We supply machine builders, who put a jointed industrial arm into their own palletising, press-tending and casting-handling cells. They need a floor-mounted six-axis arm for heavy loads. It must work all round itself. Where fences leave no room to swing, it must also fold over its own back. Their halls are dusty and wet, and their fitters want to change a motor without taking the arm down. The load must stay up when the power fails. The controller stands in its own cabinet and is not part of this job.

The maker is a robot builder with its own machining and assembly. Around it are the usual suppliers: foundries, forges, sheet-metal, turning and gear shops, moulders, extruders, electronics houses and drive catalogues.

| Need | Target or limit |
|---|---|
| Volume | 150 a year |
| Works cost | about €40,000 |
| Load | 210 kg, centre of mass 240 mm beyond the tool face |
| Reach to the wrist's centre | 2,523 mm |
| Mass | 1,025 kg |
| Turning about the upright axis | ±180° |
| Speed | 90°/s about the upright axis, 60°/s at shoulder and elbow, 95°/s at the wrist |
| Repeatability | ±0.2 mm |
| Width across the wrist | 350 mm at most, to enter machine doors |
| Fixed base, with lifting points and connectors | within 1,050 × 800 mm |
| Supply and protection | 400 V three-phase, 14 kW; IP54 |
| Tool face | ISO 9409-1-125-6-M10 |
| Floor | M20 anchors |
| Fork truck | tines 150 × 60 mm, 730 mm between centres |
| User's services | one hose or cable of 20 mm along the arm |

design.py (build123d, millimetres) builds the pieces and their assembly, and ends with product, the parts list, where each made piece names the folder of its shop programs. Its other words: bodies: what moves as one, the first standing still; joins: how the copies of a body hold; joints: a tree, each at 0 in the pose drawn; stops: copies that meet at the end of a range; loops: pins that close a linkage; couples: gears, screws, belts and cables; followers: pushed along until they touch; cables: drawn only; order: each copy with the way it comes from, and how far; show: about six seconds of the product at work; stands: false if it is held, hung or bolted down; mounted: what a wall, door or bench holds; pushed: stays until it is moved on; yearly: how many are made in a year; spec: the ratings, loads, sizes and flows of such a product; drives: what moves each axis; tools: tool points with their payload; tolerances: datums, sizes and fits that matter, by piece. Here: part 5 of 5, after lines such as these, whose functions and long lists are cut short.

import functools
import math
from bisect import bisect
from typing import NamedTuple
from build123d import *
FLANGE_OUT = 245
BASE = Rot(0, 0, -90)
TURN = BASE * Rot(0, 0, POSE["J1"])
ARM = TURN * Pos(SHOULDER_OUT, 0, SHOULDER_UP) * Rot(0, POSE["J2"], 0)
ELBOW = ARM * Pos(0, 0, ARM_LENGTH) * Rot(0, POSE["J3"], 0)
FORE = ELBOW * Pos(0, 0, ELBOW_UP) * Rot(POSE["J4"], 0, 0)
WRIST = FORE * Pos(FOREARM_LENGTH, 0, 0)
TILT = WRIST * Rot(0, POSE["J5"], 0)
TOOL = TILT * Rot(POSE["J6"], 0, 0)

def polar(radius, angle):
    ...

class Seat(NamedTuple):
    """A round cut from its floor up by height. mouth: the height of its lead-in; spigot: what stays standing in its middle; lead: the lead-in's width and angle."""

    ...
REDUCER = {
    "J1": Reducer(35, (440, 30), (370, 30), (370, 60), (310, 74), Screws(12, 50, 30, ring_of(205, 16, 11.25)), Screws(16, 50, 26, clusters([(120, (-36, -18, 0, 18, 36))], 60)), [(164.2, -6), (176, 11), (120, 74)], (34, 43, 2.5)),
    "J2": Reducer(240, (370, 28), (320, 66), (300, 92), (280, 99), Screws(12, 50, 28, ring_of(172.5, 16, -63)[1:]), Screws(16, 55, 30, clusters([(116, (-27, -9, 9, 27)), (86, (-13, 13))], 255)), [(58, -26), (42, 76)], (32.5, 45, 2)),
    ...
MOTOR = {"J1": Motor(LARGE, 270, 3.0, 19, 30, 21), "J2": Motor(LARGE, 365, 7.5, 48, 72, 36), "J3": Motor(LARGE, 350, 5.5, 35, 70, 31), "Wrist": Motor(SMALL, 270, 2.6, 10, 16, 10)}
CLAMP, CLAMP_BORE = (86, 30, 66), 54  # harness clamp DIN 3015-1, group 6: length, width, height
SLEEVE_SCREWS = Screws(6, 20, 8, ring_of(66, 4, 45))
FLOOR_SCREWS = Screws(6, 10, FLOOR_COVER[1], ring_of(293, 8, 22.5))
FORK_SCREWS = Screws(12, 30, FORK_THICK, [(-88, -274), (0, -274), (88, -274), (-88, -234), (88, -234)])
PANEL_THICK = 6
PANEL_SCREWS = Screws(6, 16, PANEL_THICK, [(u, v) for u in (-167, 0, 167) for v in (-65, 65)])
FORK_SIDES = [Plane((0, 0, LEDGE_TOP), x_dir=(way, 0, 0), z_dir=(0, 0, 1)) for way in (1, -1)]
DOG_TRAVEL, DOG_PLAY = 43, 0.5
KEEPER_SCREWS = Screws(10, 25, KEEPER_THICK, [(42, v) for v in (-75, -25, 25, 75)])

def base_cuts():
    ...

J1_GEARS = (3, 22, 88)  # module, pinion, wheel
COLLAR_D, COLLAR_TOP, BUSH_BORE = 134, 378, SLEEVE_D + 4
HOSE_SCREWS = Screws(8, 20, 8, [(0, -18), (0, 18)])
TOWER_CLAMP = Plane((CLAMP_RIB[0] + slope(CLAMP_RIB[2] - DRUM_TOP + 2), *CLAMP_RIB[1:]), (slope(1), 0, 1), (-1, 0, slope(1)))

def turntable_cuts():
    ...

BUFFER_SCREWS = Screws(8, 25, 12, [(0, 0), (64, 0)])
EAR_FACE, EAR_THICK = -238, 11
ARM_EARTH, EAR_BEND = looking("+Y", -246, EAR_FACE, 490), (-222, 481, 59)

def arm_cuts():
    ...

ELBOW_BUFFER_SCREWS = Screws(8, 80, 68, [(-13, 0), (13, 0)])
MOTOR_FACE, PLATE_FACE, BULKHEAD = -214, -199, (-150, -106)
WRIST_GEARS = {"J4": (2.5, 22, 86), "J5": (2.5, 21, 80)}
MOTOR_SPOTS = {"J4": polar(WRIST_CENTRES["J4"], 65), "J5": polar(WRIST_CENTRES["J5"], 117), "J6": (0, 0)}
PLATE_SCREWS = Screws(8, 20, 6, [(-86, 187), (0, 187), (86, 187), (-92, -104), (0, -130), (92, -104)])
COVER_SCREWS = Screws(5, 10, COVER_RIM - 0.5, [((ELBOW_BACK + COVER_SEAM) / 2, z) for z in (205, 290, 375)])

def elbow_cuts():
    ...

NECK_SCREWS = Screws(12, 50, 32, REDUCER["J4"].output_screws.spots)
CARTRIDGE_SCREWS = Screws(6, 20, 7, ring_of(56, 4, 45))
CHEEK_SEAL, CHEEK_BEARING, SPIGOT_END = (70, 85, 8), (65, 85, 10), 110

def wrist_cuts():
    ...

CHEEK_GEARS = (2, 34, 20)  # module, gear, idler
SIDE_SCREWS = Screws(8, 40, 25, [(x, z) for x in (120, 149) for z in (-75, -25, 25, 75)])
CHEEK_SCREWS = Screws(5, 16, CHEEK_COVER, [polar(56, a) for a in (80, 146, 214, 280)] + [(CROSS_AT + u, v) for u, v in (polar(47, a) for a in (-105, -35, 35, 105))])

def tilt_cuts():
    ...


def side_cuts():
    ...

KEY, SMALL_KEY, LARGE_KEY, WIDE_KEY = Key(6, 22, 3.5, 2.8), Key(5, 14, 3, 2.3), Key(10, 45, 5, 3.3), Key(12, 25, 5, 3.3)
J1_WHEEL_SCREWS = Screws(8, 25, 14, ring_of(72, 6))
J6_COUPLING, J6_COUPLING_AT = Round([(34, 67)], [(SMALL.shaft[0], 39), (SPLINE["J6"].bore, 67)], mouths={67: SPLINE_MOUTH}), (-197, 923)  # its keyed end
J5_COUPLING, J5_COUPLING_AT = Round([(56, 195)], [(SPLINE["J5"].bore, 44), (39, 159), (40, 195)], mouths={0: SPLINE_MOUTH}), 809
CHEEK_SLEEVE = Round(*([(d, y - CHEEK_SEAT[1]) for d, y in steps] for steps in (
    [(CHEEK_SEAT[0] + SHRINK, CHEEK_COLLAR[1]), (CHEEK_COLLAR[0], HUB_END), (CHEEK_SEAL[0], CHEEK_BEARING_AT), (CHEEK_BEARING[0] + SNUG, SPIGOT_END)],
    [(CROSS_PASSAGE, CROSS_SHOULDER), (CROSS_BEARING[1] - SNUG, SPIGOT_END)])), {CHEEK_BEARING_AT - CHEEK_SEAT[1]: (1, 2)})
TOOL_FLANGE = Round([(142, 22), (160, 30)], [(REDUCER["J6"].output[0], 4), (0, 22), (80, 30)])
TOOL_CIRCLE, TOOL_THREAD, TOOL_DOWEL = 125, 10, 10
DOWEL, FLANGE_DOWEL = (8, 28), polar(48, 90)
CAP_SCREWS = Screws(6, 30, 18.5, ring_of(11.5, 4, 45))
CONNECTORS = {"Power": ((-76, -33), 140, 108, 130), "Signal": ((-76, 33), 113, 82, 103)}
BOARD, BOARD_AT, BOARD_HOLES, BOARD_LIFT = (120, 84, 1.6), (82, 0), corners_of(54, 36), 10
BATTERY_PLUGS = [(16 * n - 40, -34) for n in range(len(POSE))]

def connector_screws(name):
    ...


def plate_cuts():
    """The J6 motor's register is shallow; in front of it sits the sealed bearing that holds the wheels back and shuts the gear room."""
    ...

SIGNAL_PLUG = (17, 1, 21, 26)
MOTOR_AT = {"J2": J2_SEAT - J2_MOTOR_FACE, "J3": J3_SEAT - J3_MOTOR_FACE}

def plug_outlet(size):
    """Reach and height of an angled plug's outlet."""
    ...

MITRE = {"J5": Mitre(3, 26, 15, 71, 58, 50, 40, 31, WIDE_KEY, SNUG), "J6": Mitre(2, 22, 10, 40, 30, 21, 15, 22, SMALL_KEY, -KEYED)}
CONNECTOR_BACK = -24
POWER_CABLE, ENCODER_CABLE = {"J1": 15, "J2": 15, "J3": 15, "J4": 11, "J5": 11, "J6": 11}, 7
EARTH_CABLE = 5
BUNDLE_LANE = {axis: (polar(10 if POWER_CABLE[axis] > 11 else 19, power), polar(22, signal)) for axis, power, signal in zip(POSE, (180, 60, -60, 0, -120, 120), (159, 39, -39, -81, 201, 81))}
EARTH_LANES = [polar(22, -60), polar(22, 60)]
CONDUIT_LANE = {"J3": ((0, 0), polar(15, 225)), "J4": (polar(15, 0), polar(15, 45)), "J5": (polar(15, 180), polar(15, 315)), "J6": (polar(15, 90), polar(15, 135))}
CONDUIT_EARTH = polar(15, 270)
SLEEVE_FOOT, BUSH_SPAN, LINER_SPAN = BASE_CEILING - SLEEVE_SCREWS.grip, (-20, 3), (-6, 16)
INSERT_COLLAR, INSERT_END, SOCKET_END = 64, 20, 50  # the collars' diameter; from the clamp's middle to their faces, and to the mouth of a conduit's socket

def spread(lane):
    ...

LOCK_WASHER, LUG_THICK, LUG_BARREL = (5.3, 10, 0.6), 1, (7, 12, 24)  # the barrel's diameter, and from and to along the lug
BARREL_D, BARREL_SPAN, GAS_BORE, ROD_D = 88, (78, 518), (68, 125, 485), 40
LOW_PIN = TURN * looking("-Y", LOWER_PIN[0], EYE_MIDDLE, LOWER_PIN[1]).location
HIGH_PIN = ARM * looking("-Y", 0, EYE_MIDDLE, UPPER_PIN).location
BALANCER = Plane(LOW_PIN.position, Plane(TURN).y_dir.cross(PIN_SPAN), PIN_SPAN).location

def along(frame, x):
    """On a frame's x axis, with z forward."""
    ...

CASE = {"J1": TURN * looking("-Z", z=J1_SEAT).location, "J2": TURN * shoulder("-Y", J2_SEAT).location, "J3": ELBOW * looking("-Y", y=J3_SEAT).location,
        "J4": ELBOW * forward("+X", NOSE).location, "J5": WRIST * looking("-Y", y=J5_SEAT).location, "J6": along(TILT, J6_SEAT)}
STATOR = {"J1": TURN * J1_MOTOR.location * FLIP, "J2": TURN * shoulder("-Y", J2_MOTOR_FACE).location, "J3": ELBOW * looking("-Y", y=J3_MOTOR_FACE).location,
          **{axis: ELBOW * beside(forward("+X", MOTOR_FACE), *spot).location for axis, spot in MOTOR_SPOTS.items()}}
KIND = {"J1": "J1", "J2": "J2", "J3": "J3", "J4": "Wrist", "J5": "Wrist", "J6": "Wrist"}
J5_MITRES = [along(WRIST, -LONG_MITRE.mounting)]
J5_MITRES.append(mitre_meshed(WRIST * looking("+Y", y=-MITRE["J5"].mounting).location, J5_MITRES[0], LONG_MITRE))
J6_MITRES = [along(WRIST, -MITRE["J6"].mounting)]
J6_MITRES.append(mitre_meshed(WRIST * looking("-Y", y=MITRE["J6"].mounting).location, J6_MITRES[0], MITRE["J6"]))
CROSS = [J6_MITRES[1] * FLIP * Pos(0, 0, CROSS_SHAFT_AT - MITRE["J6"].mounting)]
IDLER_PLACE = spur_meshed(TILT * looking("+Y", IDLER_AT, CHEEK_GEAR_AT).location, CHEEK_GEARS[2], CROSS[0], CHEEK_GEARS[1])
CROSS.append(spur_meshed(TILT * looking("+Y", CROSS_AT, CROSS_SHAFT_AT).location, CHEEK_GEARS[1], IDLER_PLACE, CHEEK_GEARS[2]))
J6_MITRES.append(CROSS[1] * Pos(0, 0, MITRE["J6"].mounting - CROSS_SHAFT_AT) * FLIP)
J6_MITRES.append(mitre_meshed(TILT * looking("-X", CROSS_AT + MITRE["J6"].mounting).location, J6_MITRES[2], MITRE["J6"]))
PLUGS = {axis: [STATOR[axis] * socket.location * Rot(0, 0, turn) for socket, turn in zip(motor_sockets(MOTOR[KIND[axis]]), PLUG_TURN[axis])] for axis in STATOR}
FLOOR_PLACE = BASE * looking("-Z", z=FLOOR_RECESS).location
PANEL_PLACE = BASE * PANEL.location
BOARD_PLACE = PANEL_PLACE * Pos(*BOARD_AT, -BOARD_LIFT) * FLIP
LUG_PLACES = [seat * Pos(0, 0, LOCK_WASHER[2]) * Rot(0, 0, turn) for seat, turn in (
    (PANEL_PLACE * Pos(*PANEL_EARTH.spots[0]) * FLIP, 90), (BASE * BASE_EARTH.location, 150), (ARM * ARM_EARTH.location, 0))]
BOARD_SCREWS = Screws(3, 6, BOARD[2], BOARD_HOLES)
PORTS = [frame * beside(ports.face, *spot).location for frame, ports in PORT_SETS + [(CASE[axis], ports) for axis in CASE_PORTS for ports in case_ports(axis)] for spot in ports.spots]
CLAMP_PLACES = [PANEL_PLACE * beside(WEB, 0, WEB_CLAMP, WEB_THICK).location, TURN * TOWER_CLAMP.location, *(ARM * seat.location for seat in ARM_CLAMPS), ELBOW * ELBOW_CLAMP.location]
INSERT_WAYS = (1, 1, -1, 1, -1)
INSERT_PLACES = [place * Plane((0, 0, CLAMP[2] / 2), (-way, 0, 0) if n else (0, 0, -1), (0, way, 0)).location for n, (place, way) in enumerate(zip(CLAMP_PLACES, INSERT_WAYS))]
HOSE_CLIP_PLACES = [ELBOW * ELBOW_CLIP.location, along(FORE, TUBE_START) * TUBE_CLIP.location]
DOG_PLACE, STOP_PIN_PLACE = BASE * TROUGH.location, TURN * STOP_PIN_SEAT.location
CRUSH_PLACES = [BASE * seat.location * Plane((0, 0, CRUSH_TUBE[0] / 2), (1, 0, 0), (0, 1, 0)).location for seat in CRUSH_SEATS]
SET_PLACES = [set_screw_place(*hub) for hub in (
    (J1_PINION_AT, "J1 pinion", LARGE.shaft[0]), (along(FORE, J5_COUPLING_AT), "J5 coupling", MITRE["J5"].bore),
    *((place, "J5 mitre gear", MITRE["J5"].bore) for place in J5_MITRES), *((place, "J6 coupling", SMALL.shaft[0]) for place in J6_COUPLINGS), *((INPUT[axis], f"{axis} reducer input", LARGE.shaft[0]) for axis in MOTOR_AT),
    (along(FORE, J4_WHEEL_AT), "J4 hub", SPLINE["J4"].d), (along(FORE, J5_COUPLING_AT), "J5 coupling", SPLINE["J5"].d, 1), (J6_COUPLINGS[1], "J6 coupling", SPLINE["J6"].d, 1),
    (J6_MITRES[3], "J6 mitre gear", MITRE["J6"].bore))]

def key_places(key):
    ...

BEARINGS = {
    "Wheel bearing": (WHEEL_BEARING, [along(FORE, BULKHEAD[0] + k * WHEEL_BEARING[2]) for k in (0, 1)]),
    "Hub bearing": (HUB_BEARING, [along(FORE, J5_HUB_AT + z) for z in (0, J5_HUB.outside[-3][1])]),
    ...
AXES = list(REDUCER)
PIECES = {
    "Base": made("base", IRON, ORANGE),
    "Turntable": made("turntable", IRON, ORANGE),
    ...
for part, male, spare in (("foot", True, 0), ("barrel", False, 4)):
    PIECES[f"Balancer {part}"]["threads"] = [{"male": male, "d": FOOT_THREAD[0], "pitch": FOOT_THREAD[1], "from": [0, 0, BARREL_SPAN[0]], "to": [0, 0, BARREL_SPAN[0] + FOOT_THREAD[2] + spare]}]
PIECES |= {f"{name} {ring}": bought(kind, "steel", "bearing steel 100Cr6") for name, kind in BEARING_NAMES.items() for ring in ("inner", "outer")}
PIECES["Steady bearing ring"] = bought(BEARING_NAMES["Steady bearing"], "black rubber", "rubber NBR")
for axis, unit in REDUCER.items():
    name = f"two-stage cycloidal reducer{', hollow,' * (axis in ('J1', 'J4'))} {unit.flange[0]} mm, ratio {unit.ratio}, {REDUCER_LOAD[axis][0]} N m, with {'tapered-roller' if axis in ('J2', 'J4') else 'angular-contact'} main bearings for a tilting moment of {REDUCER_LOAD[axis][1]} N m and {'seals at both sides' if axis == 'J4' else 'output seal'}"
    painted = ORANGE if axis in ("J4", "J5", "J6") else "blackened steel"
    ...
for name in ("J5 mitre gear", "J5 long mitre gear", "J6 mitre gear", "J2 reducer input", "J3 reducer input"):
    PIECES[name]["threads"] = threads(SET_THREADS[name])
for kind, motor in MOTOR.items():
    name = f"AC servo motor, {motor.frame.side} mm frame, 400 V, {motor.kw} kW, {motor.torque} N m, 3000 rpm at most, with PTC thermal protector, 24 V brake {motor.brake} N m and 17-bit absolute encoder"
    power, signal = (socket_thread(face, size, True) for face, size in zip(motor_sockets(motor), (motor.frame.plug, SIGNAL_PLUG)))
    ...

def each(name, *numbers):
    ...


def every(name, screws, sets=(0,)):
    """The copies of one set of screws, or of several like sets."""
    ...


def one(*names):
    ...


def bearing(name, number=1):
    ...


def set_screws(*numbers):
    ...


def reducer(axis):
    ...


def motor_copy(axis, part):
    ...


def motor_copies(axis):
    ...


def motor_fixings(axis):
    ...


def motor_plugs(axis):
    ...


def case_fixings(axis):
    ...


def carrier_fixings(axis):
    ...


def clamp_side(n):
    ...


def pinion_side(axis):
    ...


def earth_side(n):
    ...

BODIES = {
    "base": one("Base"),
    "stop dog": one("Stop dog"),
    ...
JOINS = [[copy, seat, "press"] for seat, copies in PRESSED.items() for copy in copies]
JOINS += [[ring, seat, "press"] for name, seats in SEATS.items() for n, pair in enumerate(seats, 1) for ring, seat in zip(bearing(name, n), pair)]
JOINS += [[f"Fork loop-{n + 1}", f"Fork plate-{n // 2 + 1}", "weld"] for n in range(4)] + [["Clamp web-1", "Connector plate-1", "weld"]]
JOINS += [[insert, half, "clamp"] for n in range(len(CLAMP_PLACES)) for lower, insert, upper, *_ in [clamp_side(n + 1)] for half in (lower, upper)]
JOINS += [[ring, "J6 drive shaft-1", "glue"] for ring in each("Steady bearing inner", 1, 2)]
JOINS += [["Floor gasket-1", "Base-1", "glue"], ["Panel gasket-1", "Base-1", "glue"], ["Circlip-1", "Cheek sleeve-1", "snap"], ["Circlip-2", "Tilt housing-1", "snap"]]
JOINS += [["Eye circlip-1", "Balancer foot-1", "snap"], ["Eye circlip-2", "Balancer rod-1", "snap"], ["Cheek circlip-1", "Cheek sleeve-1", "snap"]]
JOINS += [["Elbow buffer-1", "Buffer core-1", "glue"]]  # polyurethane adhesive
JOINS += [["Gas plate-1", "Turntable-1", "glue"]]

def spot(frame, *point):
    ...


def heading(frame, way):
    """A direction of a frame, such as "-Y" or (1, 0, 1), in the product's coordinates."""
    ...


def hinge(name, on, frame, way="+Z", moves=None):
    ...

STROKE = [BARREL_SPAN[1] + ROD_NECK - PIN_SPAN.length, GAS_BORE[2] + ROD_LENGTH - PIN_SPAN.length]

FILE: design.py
JOINTS = [
    hinge("J1", "base", CASE["J1"], "-Z", "turntable"),
    hinge("J2", "turntable", CASE["J2"], "-Z", "lower arm"),
    hinge("J3", "lower arm", CASE["J3"], "-Z", "elbow"),
    hinge("J4", "elbow", CASE["J4"], "+Z", "forearm"),
    hinge("J5", "forearm", CASE["J5"], "-Z", "tilt"),
    hinge("J6", "tilt", CASE["J6"], "+Z", "flange"),
    hinge("balancer swing", "turntable", LOW_PIN, "-Z", "balancer barrel"),
    {**hinge("stop dog", "base", DOG_PLACE, "-Y"), "type": "slide", "range": [-DOG_TRAVEL, DOG_TRAVEL]},
    {**hinge("balancer stroke", "balancer barrel", BALANCER * Pos(0, 0, BARREL_SPAN[1]), "+Z", "balancer rod"), "type": "slide", "range": STROKE},
    hinge("J1 wheel", "turntable", CASE["J1"], "-Z"),
    hinge("J1 rotor", "turntable", STATOR["J1"], "-Z"),
    hinge("J2 rotor", "turntable", STATOR["J2"], "-Z"),
    hinge("J3 rotor", "elbow", STATOR["J3"], "-Z"),
    hinge("J4 shaft", "elbow", along(FORE, BULKHEAD[0])),
    hinge("J4 rotor", "elbow", STATOR["J4"]),
    hinge("J5 input", "forearm", CASE["J5"], "-Z"),
    hinge("J5 shaft", "forearm", BEARINGS["Cartridge bearing"][1][0]),
    hinge("J5 rotor", "elbow", STATOR["J5"]),
    hinge("J6 input", "tilt", CASE["J6"]),
    hinge("outer cross shaft", "tilt", BEARINGS["Cross shaft bearing"][1][2]),
    hinge("idler", "tilt", IDLER_PLACE),
    hinge("inner cross shaft", "forearm", BEARINGS["Cross shaft bearing"][1][0]),
    hinge("J6 shaft", "forearm", BEARINGS["Inner shaft bearing"][1][0]),
]


def geared(follows, drive, ratio, *between):
    return {"follows": follows, "drive": drive, "ratio": ratio, "between": list(between)}


def reduced(follows, axis, way):
    return {**geared(follows, axis, way * REDUCER[axis].ratio, *reducer(axis)[:0:-1]), "unit": True}


J1_STEP, IDLER_STEP = J1_GEARS[2] / J1_GEARS[1], CHEEK_GEARS[1] / CHEEK_GEARS[2]
WRIST_STEP = {axis: wheel / pinion for axis, (_, pinion, wheel) in WRIST_GEARS.items()}
# As in every in-line wrist, the J5 motor also turns with J4, and the J6 motor with J4 and J5; the controller adds these turns.
COUPLES = [
    reduced("J1 wheel", "J1", 1),
    geared("J1 rotor", "J1 wheel", -J1_STEP, "J1 pinion-1", "J1 wheel-1"),
    reduced("J2 rotor", "J2", 1),
    reduced("J3 rotor", "J3", -1),
    reduced("J4 shaft", "J4", -1),
    geared("J4 rotor", "J4 shaft", -WRIST_STEP["J4"], "J4 pinion-1", "J4 wheel-1"),
    reduced("J5 input", "J5", 1),
    geared("J5 shaft", "J5 input", -1, "J5 long mitre gear-1", "J5 mitre gear-1"),
    geared("J5 rotor", "J5 shaft", -WRIST_STEP["J5"], "J5 pinion-1", "J5 wheel-1"),
    reduced("J6 input", "J6", 1),
    geared("outer cross shaft", "J6 input", -1, "J6 mitre gear-3", "J6 mitre gear-4"),
    geared("idler", "outer cross shaft", -IDLER_STEP, "Idler-1", "Cheek gear-2"),
    geared("inner cross shaft", "idler", -1 / IDLER_STEP, "Cheek gear-1", "Idler-1"),
    geared("J6 shaft", "inner cross shaft", 1, "J6 mitre gear-1", "J6 mitre gear-2"),
]
# Rated and peak torque at the joint, speed in degrees a second. Rated is the lesser of the reducer's rating and what the motor gives
# through its gearing, at 85% for J2 and J3 and 80% for the others. With 210 kg whose centre lies 240 mm beyond the flange:
#   J2, at full reach: 11,400 N m, of which the balancer takes 6,000. Folded right back (J2 = -60, forearm level) the balancer takes only 1,900,
#     and 8,800 N m remain: 43 of the motor's 48 N m, so it holds every pose for any time, and the brake holds 17,300. The reducer wears only while it turns:
#     that pose is 72% of its peak, and work spread over the whole field loads it with a mean of 4,900 N m. Work wholly over the back shortens its life.
#     The balancer tilts the reducer's bearings with 9,300 N m at most, and J1's peak torque brings that to 14,800.
#   J3, forearm level: 4,700 N m, which is 30 of its motor's 35 N m when it lifts; the brake holds 12,900.
#   J4 and J5: 1,050 N m, which is 8.2 and 8.4 of their motors' 10 N m; each brake holds 2,500. The J4 bearings are tilted with 2,450 N m, and 5,400 at J3's peak.
#   J6: its rated torque puts 590 N on the nose bearing's needles and 135 N on its balls, whose ratings are about 12 and 2.9 kN.
RATING = {"J1": (2120, 6380, 90), "J2": (5800, 12250, 72), "J3": (4800, 10500, 95), "J4": (1280, 2500, 110), "J5": (1225, 2500, 110), "J6": (780, 1570, 151)}
DRAGGED = {"J5": {"with": "J4"}, "J6": {"with": "J4"}}
DRIVES = [{"joint": axis, "by": [motor_copy(axis, "stator"), motor_copy(axis, "rotor")], "rated": rated, "peak": peak, "speed": speed, "brake": True, **DRAGGED.get(axis, {})} for axis, (rated, peak, speed) in RATING.items()]


def put(copies, frame=None, way="+Z", travel=0):
    copies = [copies] if isinstance(copies, str) else copies
    return {"put": copies, **({"from": heading(frame, way), "travel": travel} if frame else {})}


def group(name, steps, frame, way, travel):
    return [{"group": name, "steps": steps}, put(f"@{name}", frame, way, travel)]


def steered(copies, frame, *moves):
    """Put in by several straight moves, given from the copies' place outward."""
    return {"put": copies, "path": [[round(v, 3) for v in (frame * Pos(*move)).position - frame.position] for move in moves]}


def fit_reducer(axis, *more):
    name, steps = f"{axis} reducer", [put(reducer(axis)[: 2 if axis in MOTOR_AT else 3]), put(f"{axis} O-ring-1", CASE[axis], "-Z", 130), *more]
    over_the_cantilever = steered([f"@{name}"], CASE[axis], (0, 0, 70), (0, 16, 0), (0, 0, 300))
    return [{"group": name, "steps": steps}, over_the_cantilever if axis == "J2" else put(f"@{name}", CASE[axis], "+Z", 160), put(case_fixings(axis), CASE[axis], "+Z", 320 if axis == "J2" else 120)]


def fit_between_flanges(copies, screws):
    """The upper screws come from above and the lower ones from below."""
    return [steered([copy for copy, (_, v) in zip(copies, screws.spots) if (v > -1) == upper], FORE, (screws.length + 5, 0, 0), (0, 0, 200 if upper else -200)) for upper in (True, False)]


def tighten(*numbers):
    return put(set_screws(*numbers), SET_PLACES[numbers[0] - 1], "+Z", 60)


def fit_motor(axis, *more, travel=240):
    """more: the steps that put a gear or a shaft on the motor first."""
    ring = [put(f"Motor O-ring-{AXES.index(axis) + 1}", STATOR[axis], "-Z", 240)] * (axis not in MOTOR_SPOTS)
    return [*ring, *group(f"{axis} motor", [put(motor_copies(axis)), *more], STATOR[axis], "-Z", travel), put(motor_fixings(axis), STATOR[axis], "-Z", 360)]


def fit_keys(key, *numbers):
    name = {KEY: "Key", SMALL_KEY: "Small key", WIDE_KEY: "Wide key"}[key]
    copies, place = each(name, *numbers), key_places(key)[numbers[0] - 1]
    in_the_carrier = copies == ["Wide key-3"]
    return steered(copies, place, (0, 0, 6), (-40, 0, 0)) if in_the_carrier else put(copies, place, "+Z", 40)


def fit_mitre(axis, number, *keys, between=()):
    """between: the steps that come after its key and before the gear."""
    place = {"J5": J5_MITRES, "J6": J6_MITRES}[axis][number - 1]
    gear = one("J5 long mitre gear", "J5 mitre gear")[number - 1] if axis == "J5" else f"J6 mitre gear-{number}"
    return [put(f"{axis} shim pack-{number}", place, "+Z", 80), fit_keys(MITRE[axis].key, *keys), *between, put(gear, place, "+Z", 80)]


def fit_pinion(axis):
    return [put(copy, FORE, "+X", 80) for copy in pinion_side(axis)]


def fit_plugs(*numbers):
    return [put(f"Grease plug-{n}", PORTS[n - 1], "+Z", 30) for n in numbers]


def fit_clamp(n):
    lower, insert, upper, *screws = clamp_side(n)
    return [put(copies, CLAMP_PLACES[n - 1], "+Z", 80) for copies in (lower, insert, upper, screws)]


def fit_earth(n, travel=40):
    return [put(copy, LUG_PLACES[n - 1], "+Z", travel) for copy in earth_side(n)]


def fit_cross_shaft(n):
    place = CROSS[n - 1]
    steps = [put(f"Cross shaft-{n}"), put(bearing("Cross shaft bearing", 2 * n - 1), place, "-Z", 50), put(bearing("Cross shaft bearing", 2 * n), place, "+Z", 55),
             *fit_mitre("J6", n + 1, 2 * n, 2 * n + 1)]
    return [*group(f"cross shaft {n}", steps, place, "+Z", 140), put(f"Circlip-{n}", place, "+Z", 50)]


def fit_pocket(n):
    side = BASE * FORK_SIDES[n].location
    welded = [put(f"Fork plate-{n + 1}"), put(each("Fork loop", 2 * n + 1, 2 * n + 2), side, "+Z", 30)]
    return [*group(f"fork pocket {n + 1}", welded, side, "-Y", 160), put(every("Fork screw", FORK_SCREWS, [n]), side, "+Z", 40)]


TURNTABLE_STEPS = [
    put("Turntable-1"),
    put(one("Sleeve seal", "Stop pin"), TURN, "-Z", 120),
    put("Stop pin screw with thread lock-1", TURN, "-Z", 120),
    *fit_reducer("J1", put("J1 wheel-1", TURN, "+Z", 30), put(every("J1 wheel screw", J1_WHEEL_SCREWS), TURN, "+Z", 40), *fit_plugs(13)),
    *fit_clamp(2),
]
CARTRIDGE_STEPS = [
    put("Cartridge-1"),
    *group("input shafts", [
        put("J5 input shaft-1"),
        put(bearing("Cartridge bearing", 1), FORE, "+X", 210),
        put(bearing("Inner shaft bearing"), FORE, "-X", 20),
        put("J6 input shaft-1", FORE, "-X", 280),
        put(bearing("Nose bearing"), FORE, "+X", 60),
        fit_keys(KEY, 1),
        fit_keys(WIDE_KEY, 1),
        put("J6 coupling-2", FORE, "-X", 50),
        tighten(6),
        *group("J6 shaft", [put("J6 drive shaft-1"), *(put([*bearing("Steady bearing", n), f"Steady bearing ring-{n}"], FORE, way, 370) for n, way in ((1, "-X"), (2, "+X")))], FORE, "-X", 40),
        tighten(11),
        put("J5 coupling-1", FORE, "-X", 1170),
        tighten(2),
        put("J5 drive tube-1", FORE, "-X", 1020),
        tighten(10),
    ], FORE, "-X", 300),
    put(bearing("Cartridge bearing", 2), FORE, "+X", 80),
    *fit_mitre("J6", 1, 1, between=[*fit_mitre("J5", 1, 2), tighten(3)]),
]
TILT_STEPS = [
    put("Tilt housing-1"),
    put(one("Cheek seal", "Idler pin"), TILT, "+Y", 70),
    put(each("Dowel", 3, 4, 5), TILT, "-Y", 30),
    *fit_cross_shaft(2),
    *fit_reducer("J6", *fit_mitre("J6", 4, 6), tighten(12)),
    *fit_plugs(12, 17),
    put("Dowel-6", TILT, "+X", 30),
    put("Tool flange-1", TILT, "+X", 30),
    put(carrier_fixings("J6"), TILT, "+X", 50),
]
WRIST_STEPS = [
    put("Wrist body-1"),
    put("Cheek sleeve-1", WRIST, "+Y", 50),
    *fit_cross_shaft(1),
    *group("cartridge", CARTRIDGE_STEPS, FORE, "-X", 300),
    put(every("Cartridge screw", CARTRIDGE_SCREWS), FORE, "-X", 120),
    *fit_reducer("J5", *fit_mitre("J5", 2, 3), tighten(4), *fit_plugs(16)),
    put("Grease plug-9", PORTS[8], "+Z", 70),
    *group("tilt housing", TILT_STEPS, TILT, "+Y", 240),
    put(bearing("Cheek bearing"), TILT, "+Y", 60),
    put("Cheek circlip-1", TILT, "+Y", 50),
    put("Side plate-1", TILT, "-Y", 60),
    put(carrier_fixings("J5") + every("Side screw", SIDE_SCREWS), TILT, "-Y", 80),
    *group("idler", [put("Idler-1"), put(bearing("Idler bearing", 1), TILT, "-Y", 30), put(bearing("Idler bearing", 2), TILT, "+Y", 30)], TILT, "+Y", 40),
    put(each("Cheek gear", 1, 2), TILT, "+Y", 40),
    put("Cheek cover-1", TILT, "+Y", 20),
    put(every("Cheek screw", CHEEK_SCREWS) + each("Grease plug", 10, 11), TILT, "+Y", 30),
]
ELBOW_STEPS = [
    put("Elbow housing-1"),
    *fit_reducer("J3"),
    put("Wiper ring-1", ELBOW, "-Y", 50),
    put("Buffer core-1", ELBOW, "-Y", 100),
    put(every("Elbow buffer screw", ELBOW_BUFFER_SCREWS), ELBOW, "-Y", 110),
    put("Elbow buffer-1", ELBOW, "-Y", 60),
    put(each("Grease plug", 5, 6, 7, 8), ELBOW, "+Y", 180),
    *fit_motor("J3", put("J3 reducer input-1", STATOR["J3"], "+Z", 80), tighten(8), travel=330),
    *fit_reducer("J4", *fit_plugs(14, 15)),
    put(one("Wheel seal") + each("Dowel", 1, 2), FORE, "-X", 170),
    # The wheel bearings are pressed onto the hub by their inner rings; their seat in the bulkhead is warmed to 60 C, so that the shaft slides in with them.
    *group("J4 shaft", [
        put("J4 hub-1"),
        put("J4 wheel-1", FORE, "-X", 30),
        put(bearing("Hub bearing", 2), FORE, "-X", 70),
        *(put(bearing("Wheel bearing", n), FORE, "+X", 130) for n in (1, 2)),
        put("J4 drive tube-1", FORE, "+X", 60),
        tighten(9),
    ], FORE, "-X", 970),
]
PANEL_STEPS = [
    put("Connector plate-1"),
    put("Clamp web-1", PANEL_PLACE, "-Z", 30),
    put(one("Power connector", "Signal connector"), PANEL_PLACE, "+Z", 40),
    put(every("Connector screw", connector_screws("Power"), (0, 1)), PANEL_PLACE, "+Z", 40),
    put(every("Board spacer", BOARD_SCREWS), PANEL_PLACE, "-Z", 40),
    *fit_earth(1),
    put("Battery board-1", PANEL_PLACE, "-Z", 30),
    put(every("Board screw", BOARD_SCREWS), PANEL_PLACE, "-Z", 30),
    *fit_clamp(1),
]
# The harness is laid, and its clamps and slit inserts are closed round it, before the floor cover, the rear cover and the connector plate go on.
# Each gear room is greased last, and the balancer is hung empty and then charged. None of this is a step below
ORDER = [
    put("Base-1"),
    *fit_pocket(0),
    *fit_pocket(1),
    put(one("Carrier O-ring", "Stop dog"), BASE, "+Z", 60),
    *[step for n in (1, 2) for step in group(f"crush tube {n}", [put(f"Crush tube-{n}"), put(f"Dog buffer-{n}", CRUSH_PLACES[n - 1], "+Z", 20)], BASE, "+Z", 60)],
    put(each("Dog keeper", 1, 2), BASE, "+Z", 60),
    put(every("Keeper screw", KEEPER_SCREWS, (0, 1)) + each("Tube screw with thread lock", 1, 2), BASE, "+Z", 60),
    *group("turntable", TURNTABLE_STEPS, BASE, "+Z", 100),
    put(carrier_fixings("J1"), BASE, "-Z", 230),
    *group("sleeve", [put("Cable sleeve-1"), put("Sleeve O-ring-1", BASE, "+Z", 200)], BASE, "-Z", 370),
    put(every("Sleeve screw", SLEEVE_SCREWS) + one("Sleeve liner"), BASE, "-Z", 200),
    put("Cable bush-1", TURN, "+Z", 60),
    *fit_earth(2, 200),
    put("Floor gasket-1", FLOOR_PLACE, "+Z", 30),
    put("Floor cover-1", FLOOR_PLACE, "+Z", 30),
    put(every("Floor screw with thread lock", FLOOR_SCREWS), FLOOR_PLACE, "+Z", 30),
    put(each("Grease plug", 1, 2) + one("Hose bracket"), TURN, "+Z", 500),
    put(every("Bracket screw with thread lock", HOSE_SCREWS), TURN, "+Z", 500),
    *fit_motor("J1", put("J1 pinion-1", STATOR["J1"], "+Z", 80), tighten(1)),
    *fit_reducer("J2"),
    put(each("Grease plug", 3, 4), TURN, "+Y", 120),
    *fit_motor("J2", put("J2 reducer input-1", STATOR["J2"], "+Z", 80), tighten(7), travel=280),
    put("Gas plate-1", TURN, "+Z", 60),
    *group("lower arm", [
        put("Lower arm-1"),
        put(each("Shoulder buffer", 1, 2), ARM, "+Y", 130),
        put(every("Shoulder buffer screw", BUFFER_SCREWS, (0, 1)), ARM, "+Y", 80),
        put(each("Post stud", 1, 2) + each("Balancer pin", 2), ARM, "-Y", 120),
        put(each("Cable post", 1, 2), ARM, "-Y", 70),
        *fit_earth(3),
    ], ARM, "-Y", 260),
    put(carrier_fixings("J2"), ARM, "-Y", 220),
    *group("elbow", ELBOW_STEPS, ELBOW, "+Y", 120),
    put(carrier_fixings("J3"), ARM, "-Y", 200),
    put("Forearm tube-1", FORE, "+X", 30),
    *fit_between_flanges(carrier_fixings("J4"), REDUCER["J4"].output_screws),

    *group("wrist", WRIST_STEPS, FORE, "+X", 1120),
    *fit_between_flanges(every("Neck screw", NECK_SCREWS), NECK_SCREWS),
    *[put(f"{name}-{n}", place, "+Z", 60) for n, place in enumerate(HOSE_CLIP_PLACES, 1) for name in ("Hose clip", "Hose clip screw")],
    # The J5 hub is pressed into the motor plate's bearing on the bench, with the anvil on the inner ring through the plate's passage.
    *group("motor plate", [
        put("Motor plate-1"),
        put(bearing("Hub bearing", 1), FORE, "+X", 20),
        *group("J5 hub", [put("J5 hub-1"), put("J5 wheel-1", FORE, "-X", 30)], FORE, "+X", 20),
    ], FORE, "-X", 210),
    put(every("Plate screw with thread lock", PLATE_SCREWS), FORE, "-X", 100),
    *fit_motor("J6", put("J6 coupling-1", FORE, "+X", 60), tighten(5)),
    *fit_motor("J4", *fit_pinion("J4")),
    *fit_motor("J5", *fit_pinion("J5")),
    put("Balancer pin-1", TURN, "-Y", 120),
    *group("balancer", [put(one("Balancer foot", "Balancer barrel", "Balancer rod")), put(bearing("Eye bearing", 1) + bearing("Eye bearing", 2), TURN, "-Y", 60), put(each("Eye circlip", 1, 2), TURN, "-Y", 50)], TURN, "-Y", 130),
    put(each("Pin cap", 1, 2), TURN, "-Y", 70),
    put(every("Pin cap screw", CAP_SCREWS, (0, 1)), TURN, "-Y", 90),
    *[put(motor_plugs(axis), PLUGS[axis][0], "+Z", 40) for axis in AXES],
    *fit_clamp(3),
    *fit_clamp(4),
    *fit_clamp(5),
    *group("rear cover", [put("Rear cover-1"), put(one("Cable port", "Blanking screw"), ELBOW, "-Y", 30)], FORE, "-X", 260),
    put(every("Cover screw", COVER_SCREWS), ELBOW, "-Y", 60),
    put(every("Cover screw", COVER_SCREWS, [1]), ELBOW, "+Y", 60),
    put("Panel gasket-1", PANEL_PLACE, "+Z", 30),
    *group("connector plate", PANEL_STEPS, PANEL_PLACE, "+Z", 220),
    put(every("Panel screw", PANEL_SCREWS), PANEL_PLACE, "+Z", 30),
]

# ---------------------------------------------------------------- the harness


def via(body, frame, point, way):
    return [body, spot(frame, *point), heading(frame, way)]


def bundled(body, frame, point, way, lane, across=(0, 1, 0)):
    """A point of a cable that runs beside the others."""
    along_it = Vector(way).normalized()
    section = Plane(point, Vector(across) - along_it * along_it.dot(Vector(across)), along_it)
    return via(body, frame, section.from_local_coords(lane), way)


def pin_on_connector(name, offset):
    (u, v), *_ = CONNECTORS[name]
    return via("base", PANEL_PLACE, (u + offset[0], v + offset[1], PANEL_THICK + CONNECTOR_BACK), "-Z")


def through_clamp(body, number, lane, start=-INSERT_END):
    """start: where the cable or the conduit begins in the clamp's insert."""
    way, ends = INSERT_WAYS[number - 1], (start, SOCKET_END if number > 1 else INSERT_END)
    return [via(body, INSERT_PLACES[number - 1], (way * lane[0], lane[1], z), (0, 0, way)) for z in ends[::way]]


def round_the_base(lane):
    """From the base's clamp to the turntable's bush the bundle lies free for 1.05 m, and so twists by 170 degrees a metre at J1's ends.
    The same loop gives the 220 mm by which the connector plate is drawn out."""
    loop = [((-50, 90, 88), (0.75, 0.65, -0.2)), ((80, 125, 66), (1, -0.35, -0.1)), ((175, -50, 62), (0, -1, 0)), ((85, -165, 62), (-1, 0, 0)), ((0, -82, 66), (0, 1, 0.1))]
    return [
        *through_clamp("base", 1, lane),
        *(bundled("base", BASE, point, way, lane, (way[1], -way[0], 0)) for point, way in loop),
        via("base", BASE, (*lane, SLEEVE_FOOT + LINER_SPAN[0]), "+Z"),
        *(via("turntable", TURN, (*spread(lane), COLLAR_TOP + z), "+Z") for z in BUSH_SPAN),
    ]


# Both loops leave their clamps on the tower and the elbow along the joint's axis and swing round it, clear of the gap between the links.
# Over the whole ranges of J2 and J3 they keep a radius of about 150 mm or more, ten times the thickest cable.
def shoulder_loop(lane, start=-INSERT_END):
    """1.2 m, from the clamp behind the tower to the lower one on the arm."""
    loop = [("turntable", TURN, (-37, 276, 614), (-0.68, 0.56, -0.47)), ("turntable", TURN, (-201, 294, 522), (-0.84, -0.39, -0.36)), ("turntable", TURN, (-337, 115, 513), (-0.18, -0.93, 0.32)),
            ("lower arm", ARM, (-454, -105, 234), (0.64, -0.44, 0.62))]
    return [*through_clamp("turntable", 2, lane, start), *(bundled(*point, lane, (0, 0, -1)) for point in loop), *through_clamp("lower arm", 3, lane, start)]


def elbow_loop(lane, start=-INSERT_END):
    """1.35 m, from the upper clamp on the arm to the one under the elbow's back."""
    loop = [("lower arm", ARM, (-600, -75, 590), (-0.6, 0.8, 0.15)), ("elbow", ELBOW, (-555, 205, -390), (0.15, 0.7, 0.7)), ("elbow", ELBOW, (-390, 290, -105), (0.5, -0.45, 0.75))]
    return [*through_clamp("lower arm", 4, lane, start), *(bundled(*point, lane, (-0.7, 0, 0.7)) for point in loop), *through_clamp("elbow", 5, lane, start)]


def up_the_tower(lane):
    return [bundled("turntable", TURN, (TOWER_CLAMP.origin.X - CLAMP[2] / 2, -24, 590), (0, 0, 1), lane), *shoulder_loop(lane)]


def up_the_arm(lane):
    """Between the ear's two clamps the cables lie still, in one bend."""
    x, z, radius = EAR_BEND
    bend = [bundled("lower arm", ARM, (x + radius * u, EAR_FACE + CLAMP[2] / 2, z + radius * v), (-v, 0, u), lane, (u, 0, v)) for u, v in (polar(1, angle) for angle in (-15, 30, 75))]
    return [*up_the_tower(lane), *bend, *elbow_loop(lane)]


# From the elbow's clamp J3's cables turn under the housing, and the others up into the rear cover: point, heading, and the way of the lanes' first size
UPWARD = ((-299, -95, 86), (0, -0.1, 1), (0, 1, 0))
IN_THE_ELBOW = {
    "J3": [((-245, -99, -3), (0.9, -0.15, -0.45), (0, 0, 1)), ((-176, -28, -48), (-0.05, 1, -0.15), (0, 0, 1)), ((-150, 160, -95), (0.6, 0.8, -0.2), (0, 0, 1))],
    "J4": [UPWARD, ((-304, -31, 158), (-0.05, 1, 0.05), (0, 0, -1)), ((-330, 106, 178), (-0.3, 0.25, 0.95), (0, -1, 0))],
    "J5": [UPWARD, ((-318, -78, 185), (-0.4, 0, 1), (0, 1, 0))],
    "J6": [UPWARD],
}


def harness(axis, signal):
    """The way of one motor's power or encoder cable, from the base's connector to its plug."""
    number, plug = AXES.index(axis), PLUGS[axis][signal]
    size = SIGNAL_PLUG if signal else MOTOR[KIND[axis]].frame.plug
    reach, middle = plug_outlet(size)
    way = [pin_on_connector("Signal", (12 * number - 30, -6)) if signal else pin_on_connector("Power", (42.5 - 17 * number, 0)), *round_the_base(BUNDLE_LANE[axis][signal])]
    if axis == "J1":
        way += [via("turntable", TURN, (-35, 85, 480 + 90 * signal), (-0.6, 0.7, 0.5))]
    elif axis == "J2":
        way += [via("turntable", TURN, (20, 170, 470 + 20 * signal), (0.2, 1, 0))]
    else:
        lane = CONDUIT_LANE[axis][signal]
        way += up_the_arm(lane) + [bundled("elbow", ELBOW, point, heads, lane, across) for point, heads, across in IN_THE_ELBOW[axis]]
    way += [via("turntable" if number < 2 else "elbow", plug, (reach, 0, middle), "-X")]
    return {"d": ENCODER_CABLE if signal else POWER_CABLE[axis], "finish": "black rubber", "through": way}


def battery_lead(number):
    end = pin_on_connector("Signal", (30 - 12 * number, 8))
    return {"d": 3, "finish": "red plastic", "through": [via("base", BOARD_PLACE, (*BATTERY_PLUGS[number], BOARD[2]), "+Z"), via("base", PANEL_PLACE, (0, 30 + 3 * number, -70), "-X"), [*end[:2], heading(PANEL_PLACE, "+Z")]]}


def earth_lead(number, body, pin, *way):
    end = via(body, LUG_PLACES[number - 1], (LUG_BARREL[2], 0, LUG_BARREL[0] / 2), "-X")
    return {"d": EARTH_CABLE, "finish": "green plastic", "through": [pin_on_connector("Power", pin), *way, end]}


EARTH_LEADS = [
    earth_lead(1, "base", (51, -12), via("base", PANEL_PLACE, (-15, -29, -39), (0.5, 0.85, -0.15)), via("base", PANEL_PLACE, (-7, -5, -20), (-0.2, 0.25, 0.95))),
    earth_lead(2, "base", (51, 12), *through_clamp("base", 1, EARTH_LANES[1]), via("base", BASE, (-91, -31, 85), "-Y"), via("base", BASE, (-188, -98, 73), (-0.1, -1, 0.05)), via("base", BASE, (-125, -134, 100), (0.75, 0.1, 0.6)), via("base", BASE, (-96, -120, 148), (0.4, 0.2, 0.9))),
    earth_lead(3, "lower arm", (-51, 12), *round_the_base(EARTH_LANES[0]), *up_the_tower(CONDUIT_EARTH), via("lower arm", ARM, (-176, EAR_FACE + 7, 462), "+Z")),
]
# Corrugated conduit shields both moving loops; each end is locked in a socket that a clamp holds.
CONDUITS = [{"d": CLAMP_BORE, "finish": "black plastic", "through": loop((0, 0), INSERT_END)} for loop in (shoulder_loop, elbow_loop)]

# ---------------------------------------------------------------- close sizes


# The zone in which a bore or a dowel hole must lie from the datums: in the smaller pieces, in the turntable and the elbow housing, and where no gear runs.
# The centres of the J4 and J5 pairs are then within 0.15 at worst and those of the others within 0.1; their backlash would be gone at 0.165.
# The J2 and J3 motors' registers are cut in the set-up of their reducers' registers, and lie within 0.1 of their axes.
POSITION, LARGE_POSITION, LOOSE_POSITION = 0.05, 0.1, 0.2
# Bores far from their datums take a wider zone: J4's reducer is driven through a long splined tube, and the cartridge's mitre gears are set with shims.
WIDER_ZONE = {"stop pin": LOOSE_POSITION, "pin bore": LOOSE_POSITION, "J4 register": LOOSE_POSITION, "cartridge flange": LARGE_POSITION, "cartridge register": LARGE_POSITION}


def bored(cuts, register, dowels=None, zone=POSITION):
    """A housing is gauged from one register and the face round it; every bore with a lead-in is H7."""
    seats = [cut for cut in cuts if isinstance(cut, Seat) and cut.mouth]
    datum = next(cut for cut in seats if cut.name == register)
    points = [datum.floor.from_local_coords(point) for point in ((datum.d / 2 + 2, 0, datum.mouth), (datum.d / 2, 0, datum.mouth / 2))]
    features = []
    for cut in seats:
        position = {} if cut is datum else {"position": WIDER_ZONE.get(cut.name, zone)}
        features.append({"at": list(cut.floor.offset(cut.mouth / 2).origin), "d": cut.d, "size": "H7", **position})
    for holes in (cut for cut in cuts if cut.name == dowels):
        features += [{"at": list(holes.face.from_local_coords((*spot, -holes.depth / 2))), "d": holes.d, "size": "H7", "position": zone} for spot in holes.spots]
    return {"general": "ISO 2768-mK", "datums": [list(point) for point in points], "features": features}


def fitted(shape, inside=(), seal=None):
    """A turned piece's seats: those that are drawn off their round size are js6, the named bores H7, and a seal's track h9."""
    steps = [(d, end, "h9" if d == seal else "js6") for d, end in shape.outside if d % 1 or d == seal] + [(d, end, "H7") for d, end in shape.inside if d in inside]
    return {"general": "ISO 2768-mK", "features": [{"at": [0, 0, end - 3], "d": d, "size": size, **({"ra": 0.4} if d == seal else {})} for d, end, size in steps]}


def gauged_flange():
    """The tool flange is gauged from the carrier's face and register; its dowel must go in together with that register."""
    (register, floor), front = TOOL_FLANGE.inside[0], TOOL_FLANGE.length - 2
    rounds = [{"at": [0, 0, z], "d": d, "size": size} for d, z, size in ((register, floor / 2, "H7"), (TOOL_FLANGE.inside[-1][0], front, "H7"), (TOOL_FLANGE.outside[-1][0], front, "h8"))]
    dowel = {"at": [*FLANGE_DOWEL, floor + DOWEL[0]], "d": DOWEL[0], "size": "H8", "position": 0.04}
    return {"general": "ISO 2768-mK", "datums": [[0, 0, floor], [register / 2, 0, floor / 2]], "features": [*rounds, dowel]}


TOLERANCES = {
    "Base": bored(base_cuts(), "J1 carrier register"),
    "Turntable": bored(turntable_cuts(), "J1 register", zone=LARGE_POSITION),
    "Lower arm": bored(arm_cuts(), "J2 carrier register", zone=LOOSE_POSITION),
    "Elbow housing": bored(elbow_cuts(), "J3 register", "plate dowels", LARGE_POSITION),
    "Wrist body": bored(wrist_cuts(), "J5 register"),
    "Tilt housing": bored(tilt_cuts(), "J6 register", "idler pin"),
    "Side plate": bored(side_cuts(), "carrier register"),
    "Motor plate": bored(plate_cuts(), "motor register", "dowels"),
    "J5 coupling": fitted(J5_COUPLING, [J5_COUPLING.inside[-1][0]]),
    "J6 coupling": fitted(J6_COUPLING, [J6_COUPLING.inside[0][0]]),
    "Cheek sleeve": fitted(CHEEK_SLEEVE, [CHEEK_SLEEVE.inside[-1][0]], CHEEK_SEAL[0]),
    "Tool flange": gauged_flange(),
    "together": [["Elbow housing", "Motor plate"], ["Tilt housing", "Side plate"]],
}

product = {
    "name": "Six-axis industrial robot arm, 210 kg payload",
    "yearly": 150,
    "pieces": PIECES,
    "bodies": BODIES,
    "joins": JOINS,
    "joints": JOINTS,
    "loops": [{"between": ["balancer rod", "lower arm"], "at": spot(HIGH_PIN, 0, 0, 0), "axis": heading(HIGH_PIN, "-Z")}],
    "couples": COUPLES,
    "followers": [{"joint": "stop dog", "between": ["Stop dog-1", "Stop pin-1"], "pushed": True}],
    "stops": [{"joint": "stop dog", "at": side * DOG_TRAVEL, "between": ["Stop dog-1", f"Dog buffer-{n}"]} for n, side in ((1, 1), (2, -1))],
    "drives": DRIVES,
    "tools": [{"on": "Tool flange-1", "at": spot(TOOL, FLANGE_OUT, 0, 0), "payload_kg": 210}],
    # Supply rails, all from the controller's cabinet through the two connectors in the base:
    #   400 V three-phase from six servo drives; rated/peak J1 8/24 A, J2 26/38 A, J3 19/38 A, J4 to J6 5.5/15 A each.
    #     The J2 and J3 motors have the fast winding, 112 V at 1,000 rpm.
    #     The power connector's 40 A contacts and 4 x 4 mm2 cables feed J1 to J3; its 16 A contacts and 4 x 1.5 mm2 cables feed J4 to J6.
    #   24 V, 8 A for the brakes: one output of the cabinet's brake relay and one 1 mm2 pair in each motor's power cable; J1 to J3 1.3 A, J4 to J6 0.7 A.
    #   5 V, 1 A for the encoders: the signal connector, and one screened cable of four pairs (5 V, data, battery, the winding's PTC) to each motor.
    #   3.6 V, 0.3 mA from the fused lithium cells on the battery board: one lead an axis to the signal connector's battery pairs.
    #   Earth: a core in each power cable, and leads from the power connector to screws of their own in the connector plate, the base and the lower arm.
    # The stop button is on the cabinet and pendant: its two channels take torque off all drives and drop all brakes.
    "cables": [harness(axis, signal) for axis in AXES for signal in (0, 1)] + [battery_lead(n) for n in range(len(AXES))] + EARTH_LEADS + CONDUITS,
    "order": ORDER,
    "tolerances": TOLERANCES,
    "show": [
        {"move": {"J1": -40, "J2": 50, "J3": -5, "J5": -13, "J6": -40}, "seconds": 1.3},
        {"move": {"J1": -40, "J2": 62, "J3": -3, "J5": -27, "J6": -40}, "seconds": 0.5},
        {"move": {"J1": 10, "J2": 15, "J3": -35, "J4": 45, "J5": -60, "J6": 60}, "seconds": 1.3},
        {"move": {"J1": 60, "J2": 40, "J3": -20, "J4": 90, "J5": -130, "J6": 180}, "seconds": 1.3},
        {"move": {axis: 0 for axis in AXES}, "seconds": 1.8},
    ],
    "stands": False,
    "mounted": ["Base-1"],
    "spec": {"grams": 1025000, "volts": 400, "watts": 14000, "ip": 54, "mates": [["Tool flange-1", f"PCD {TOOL_CIRCLE}"]]},
}
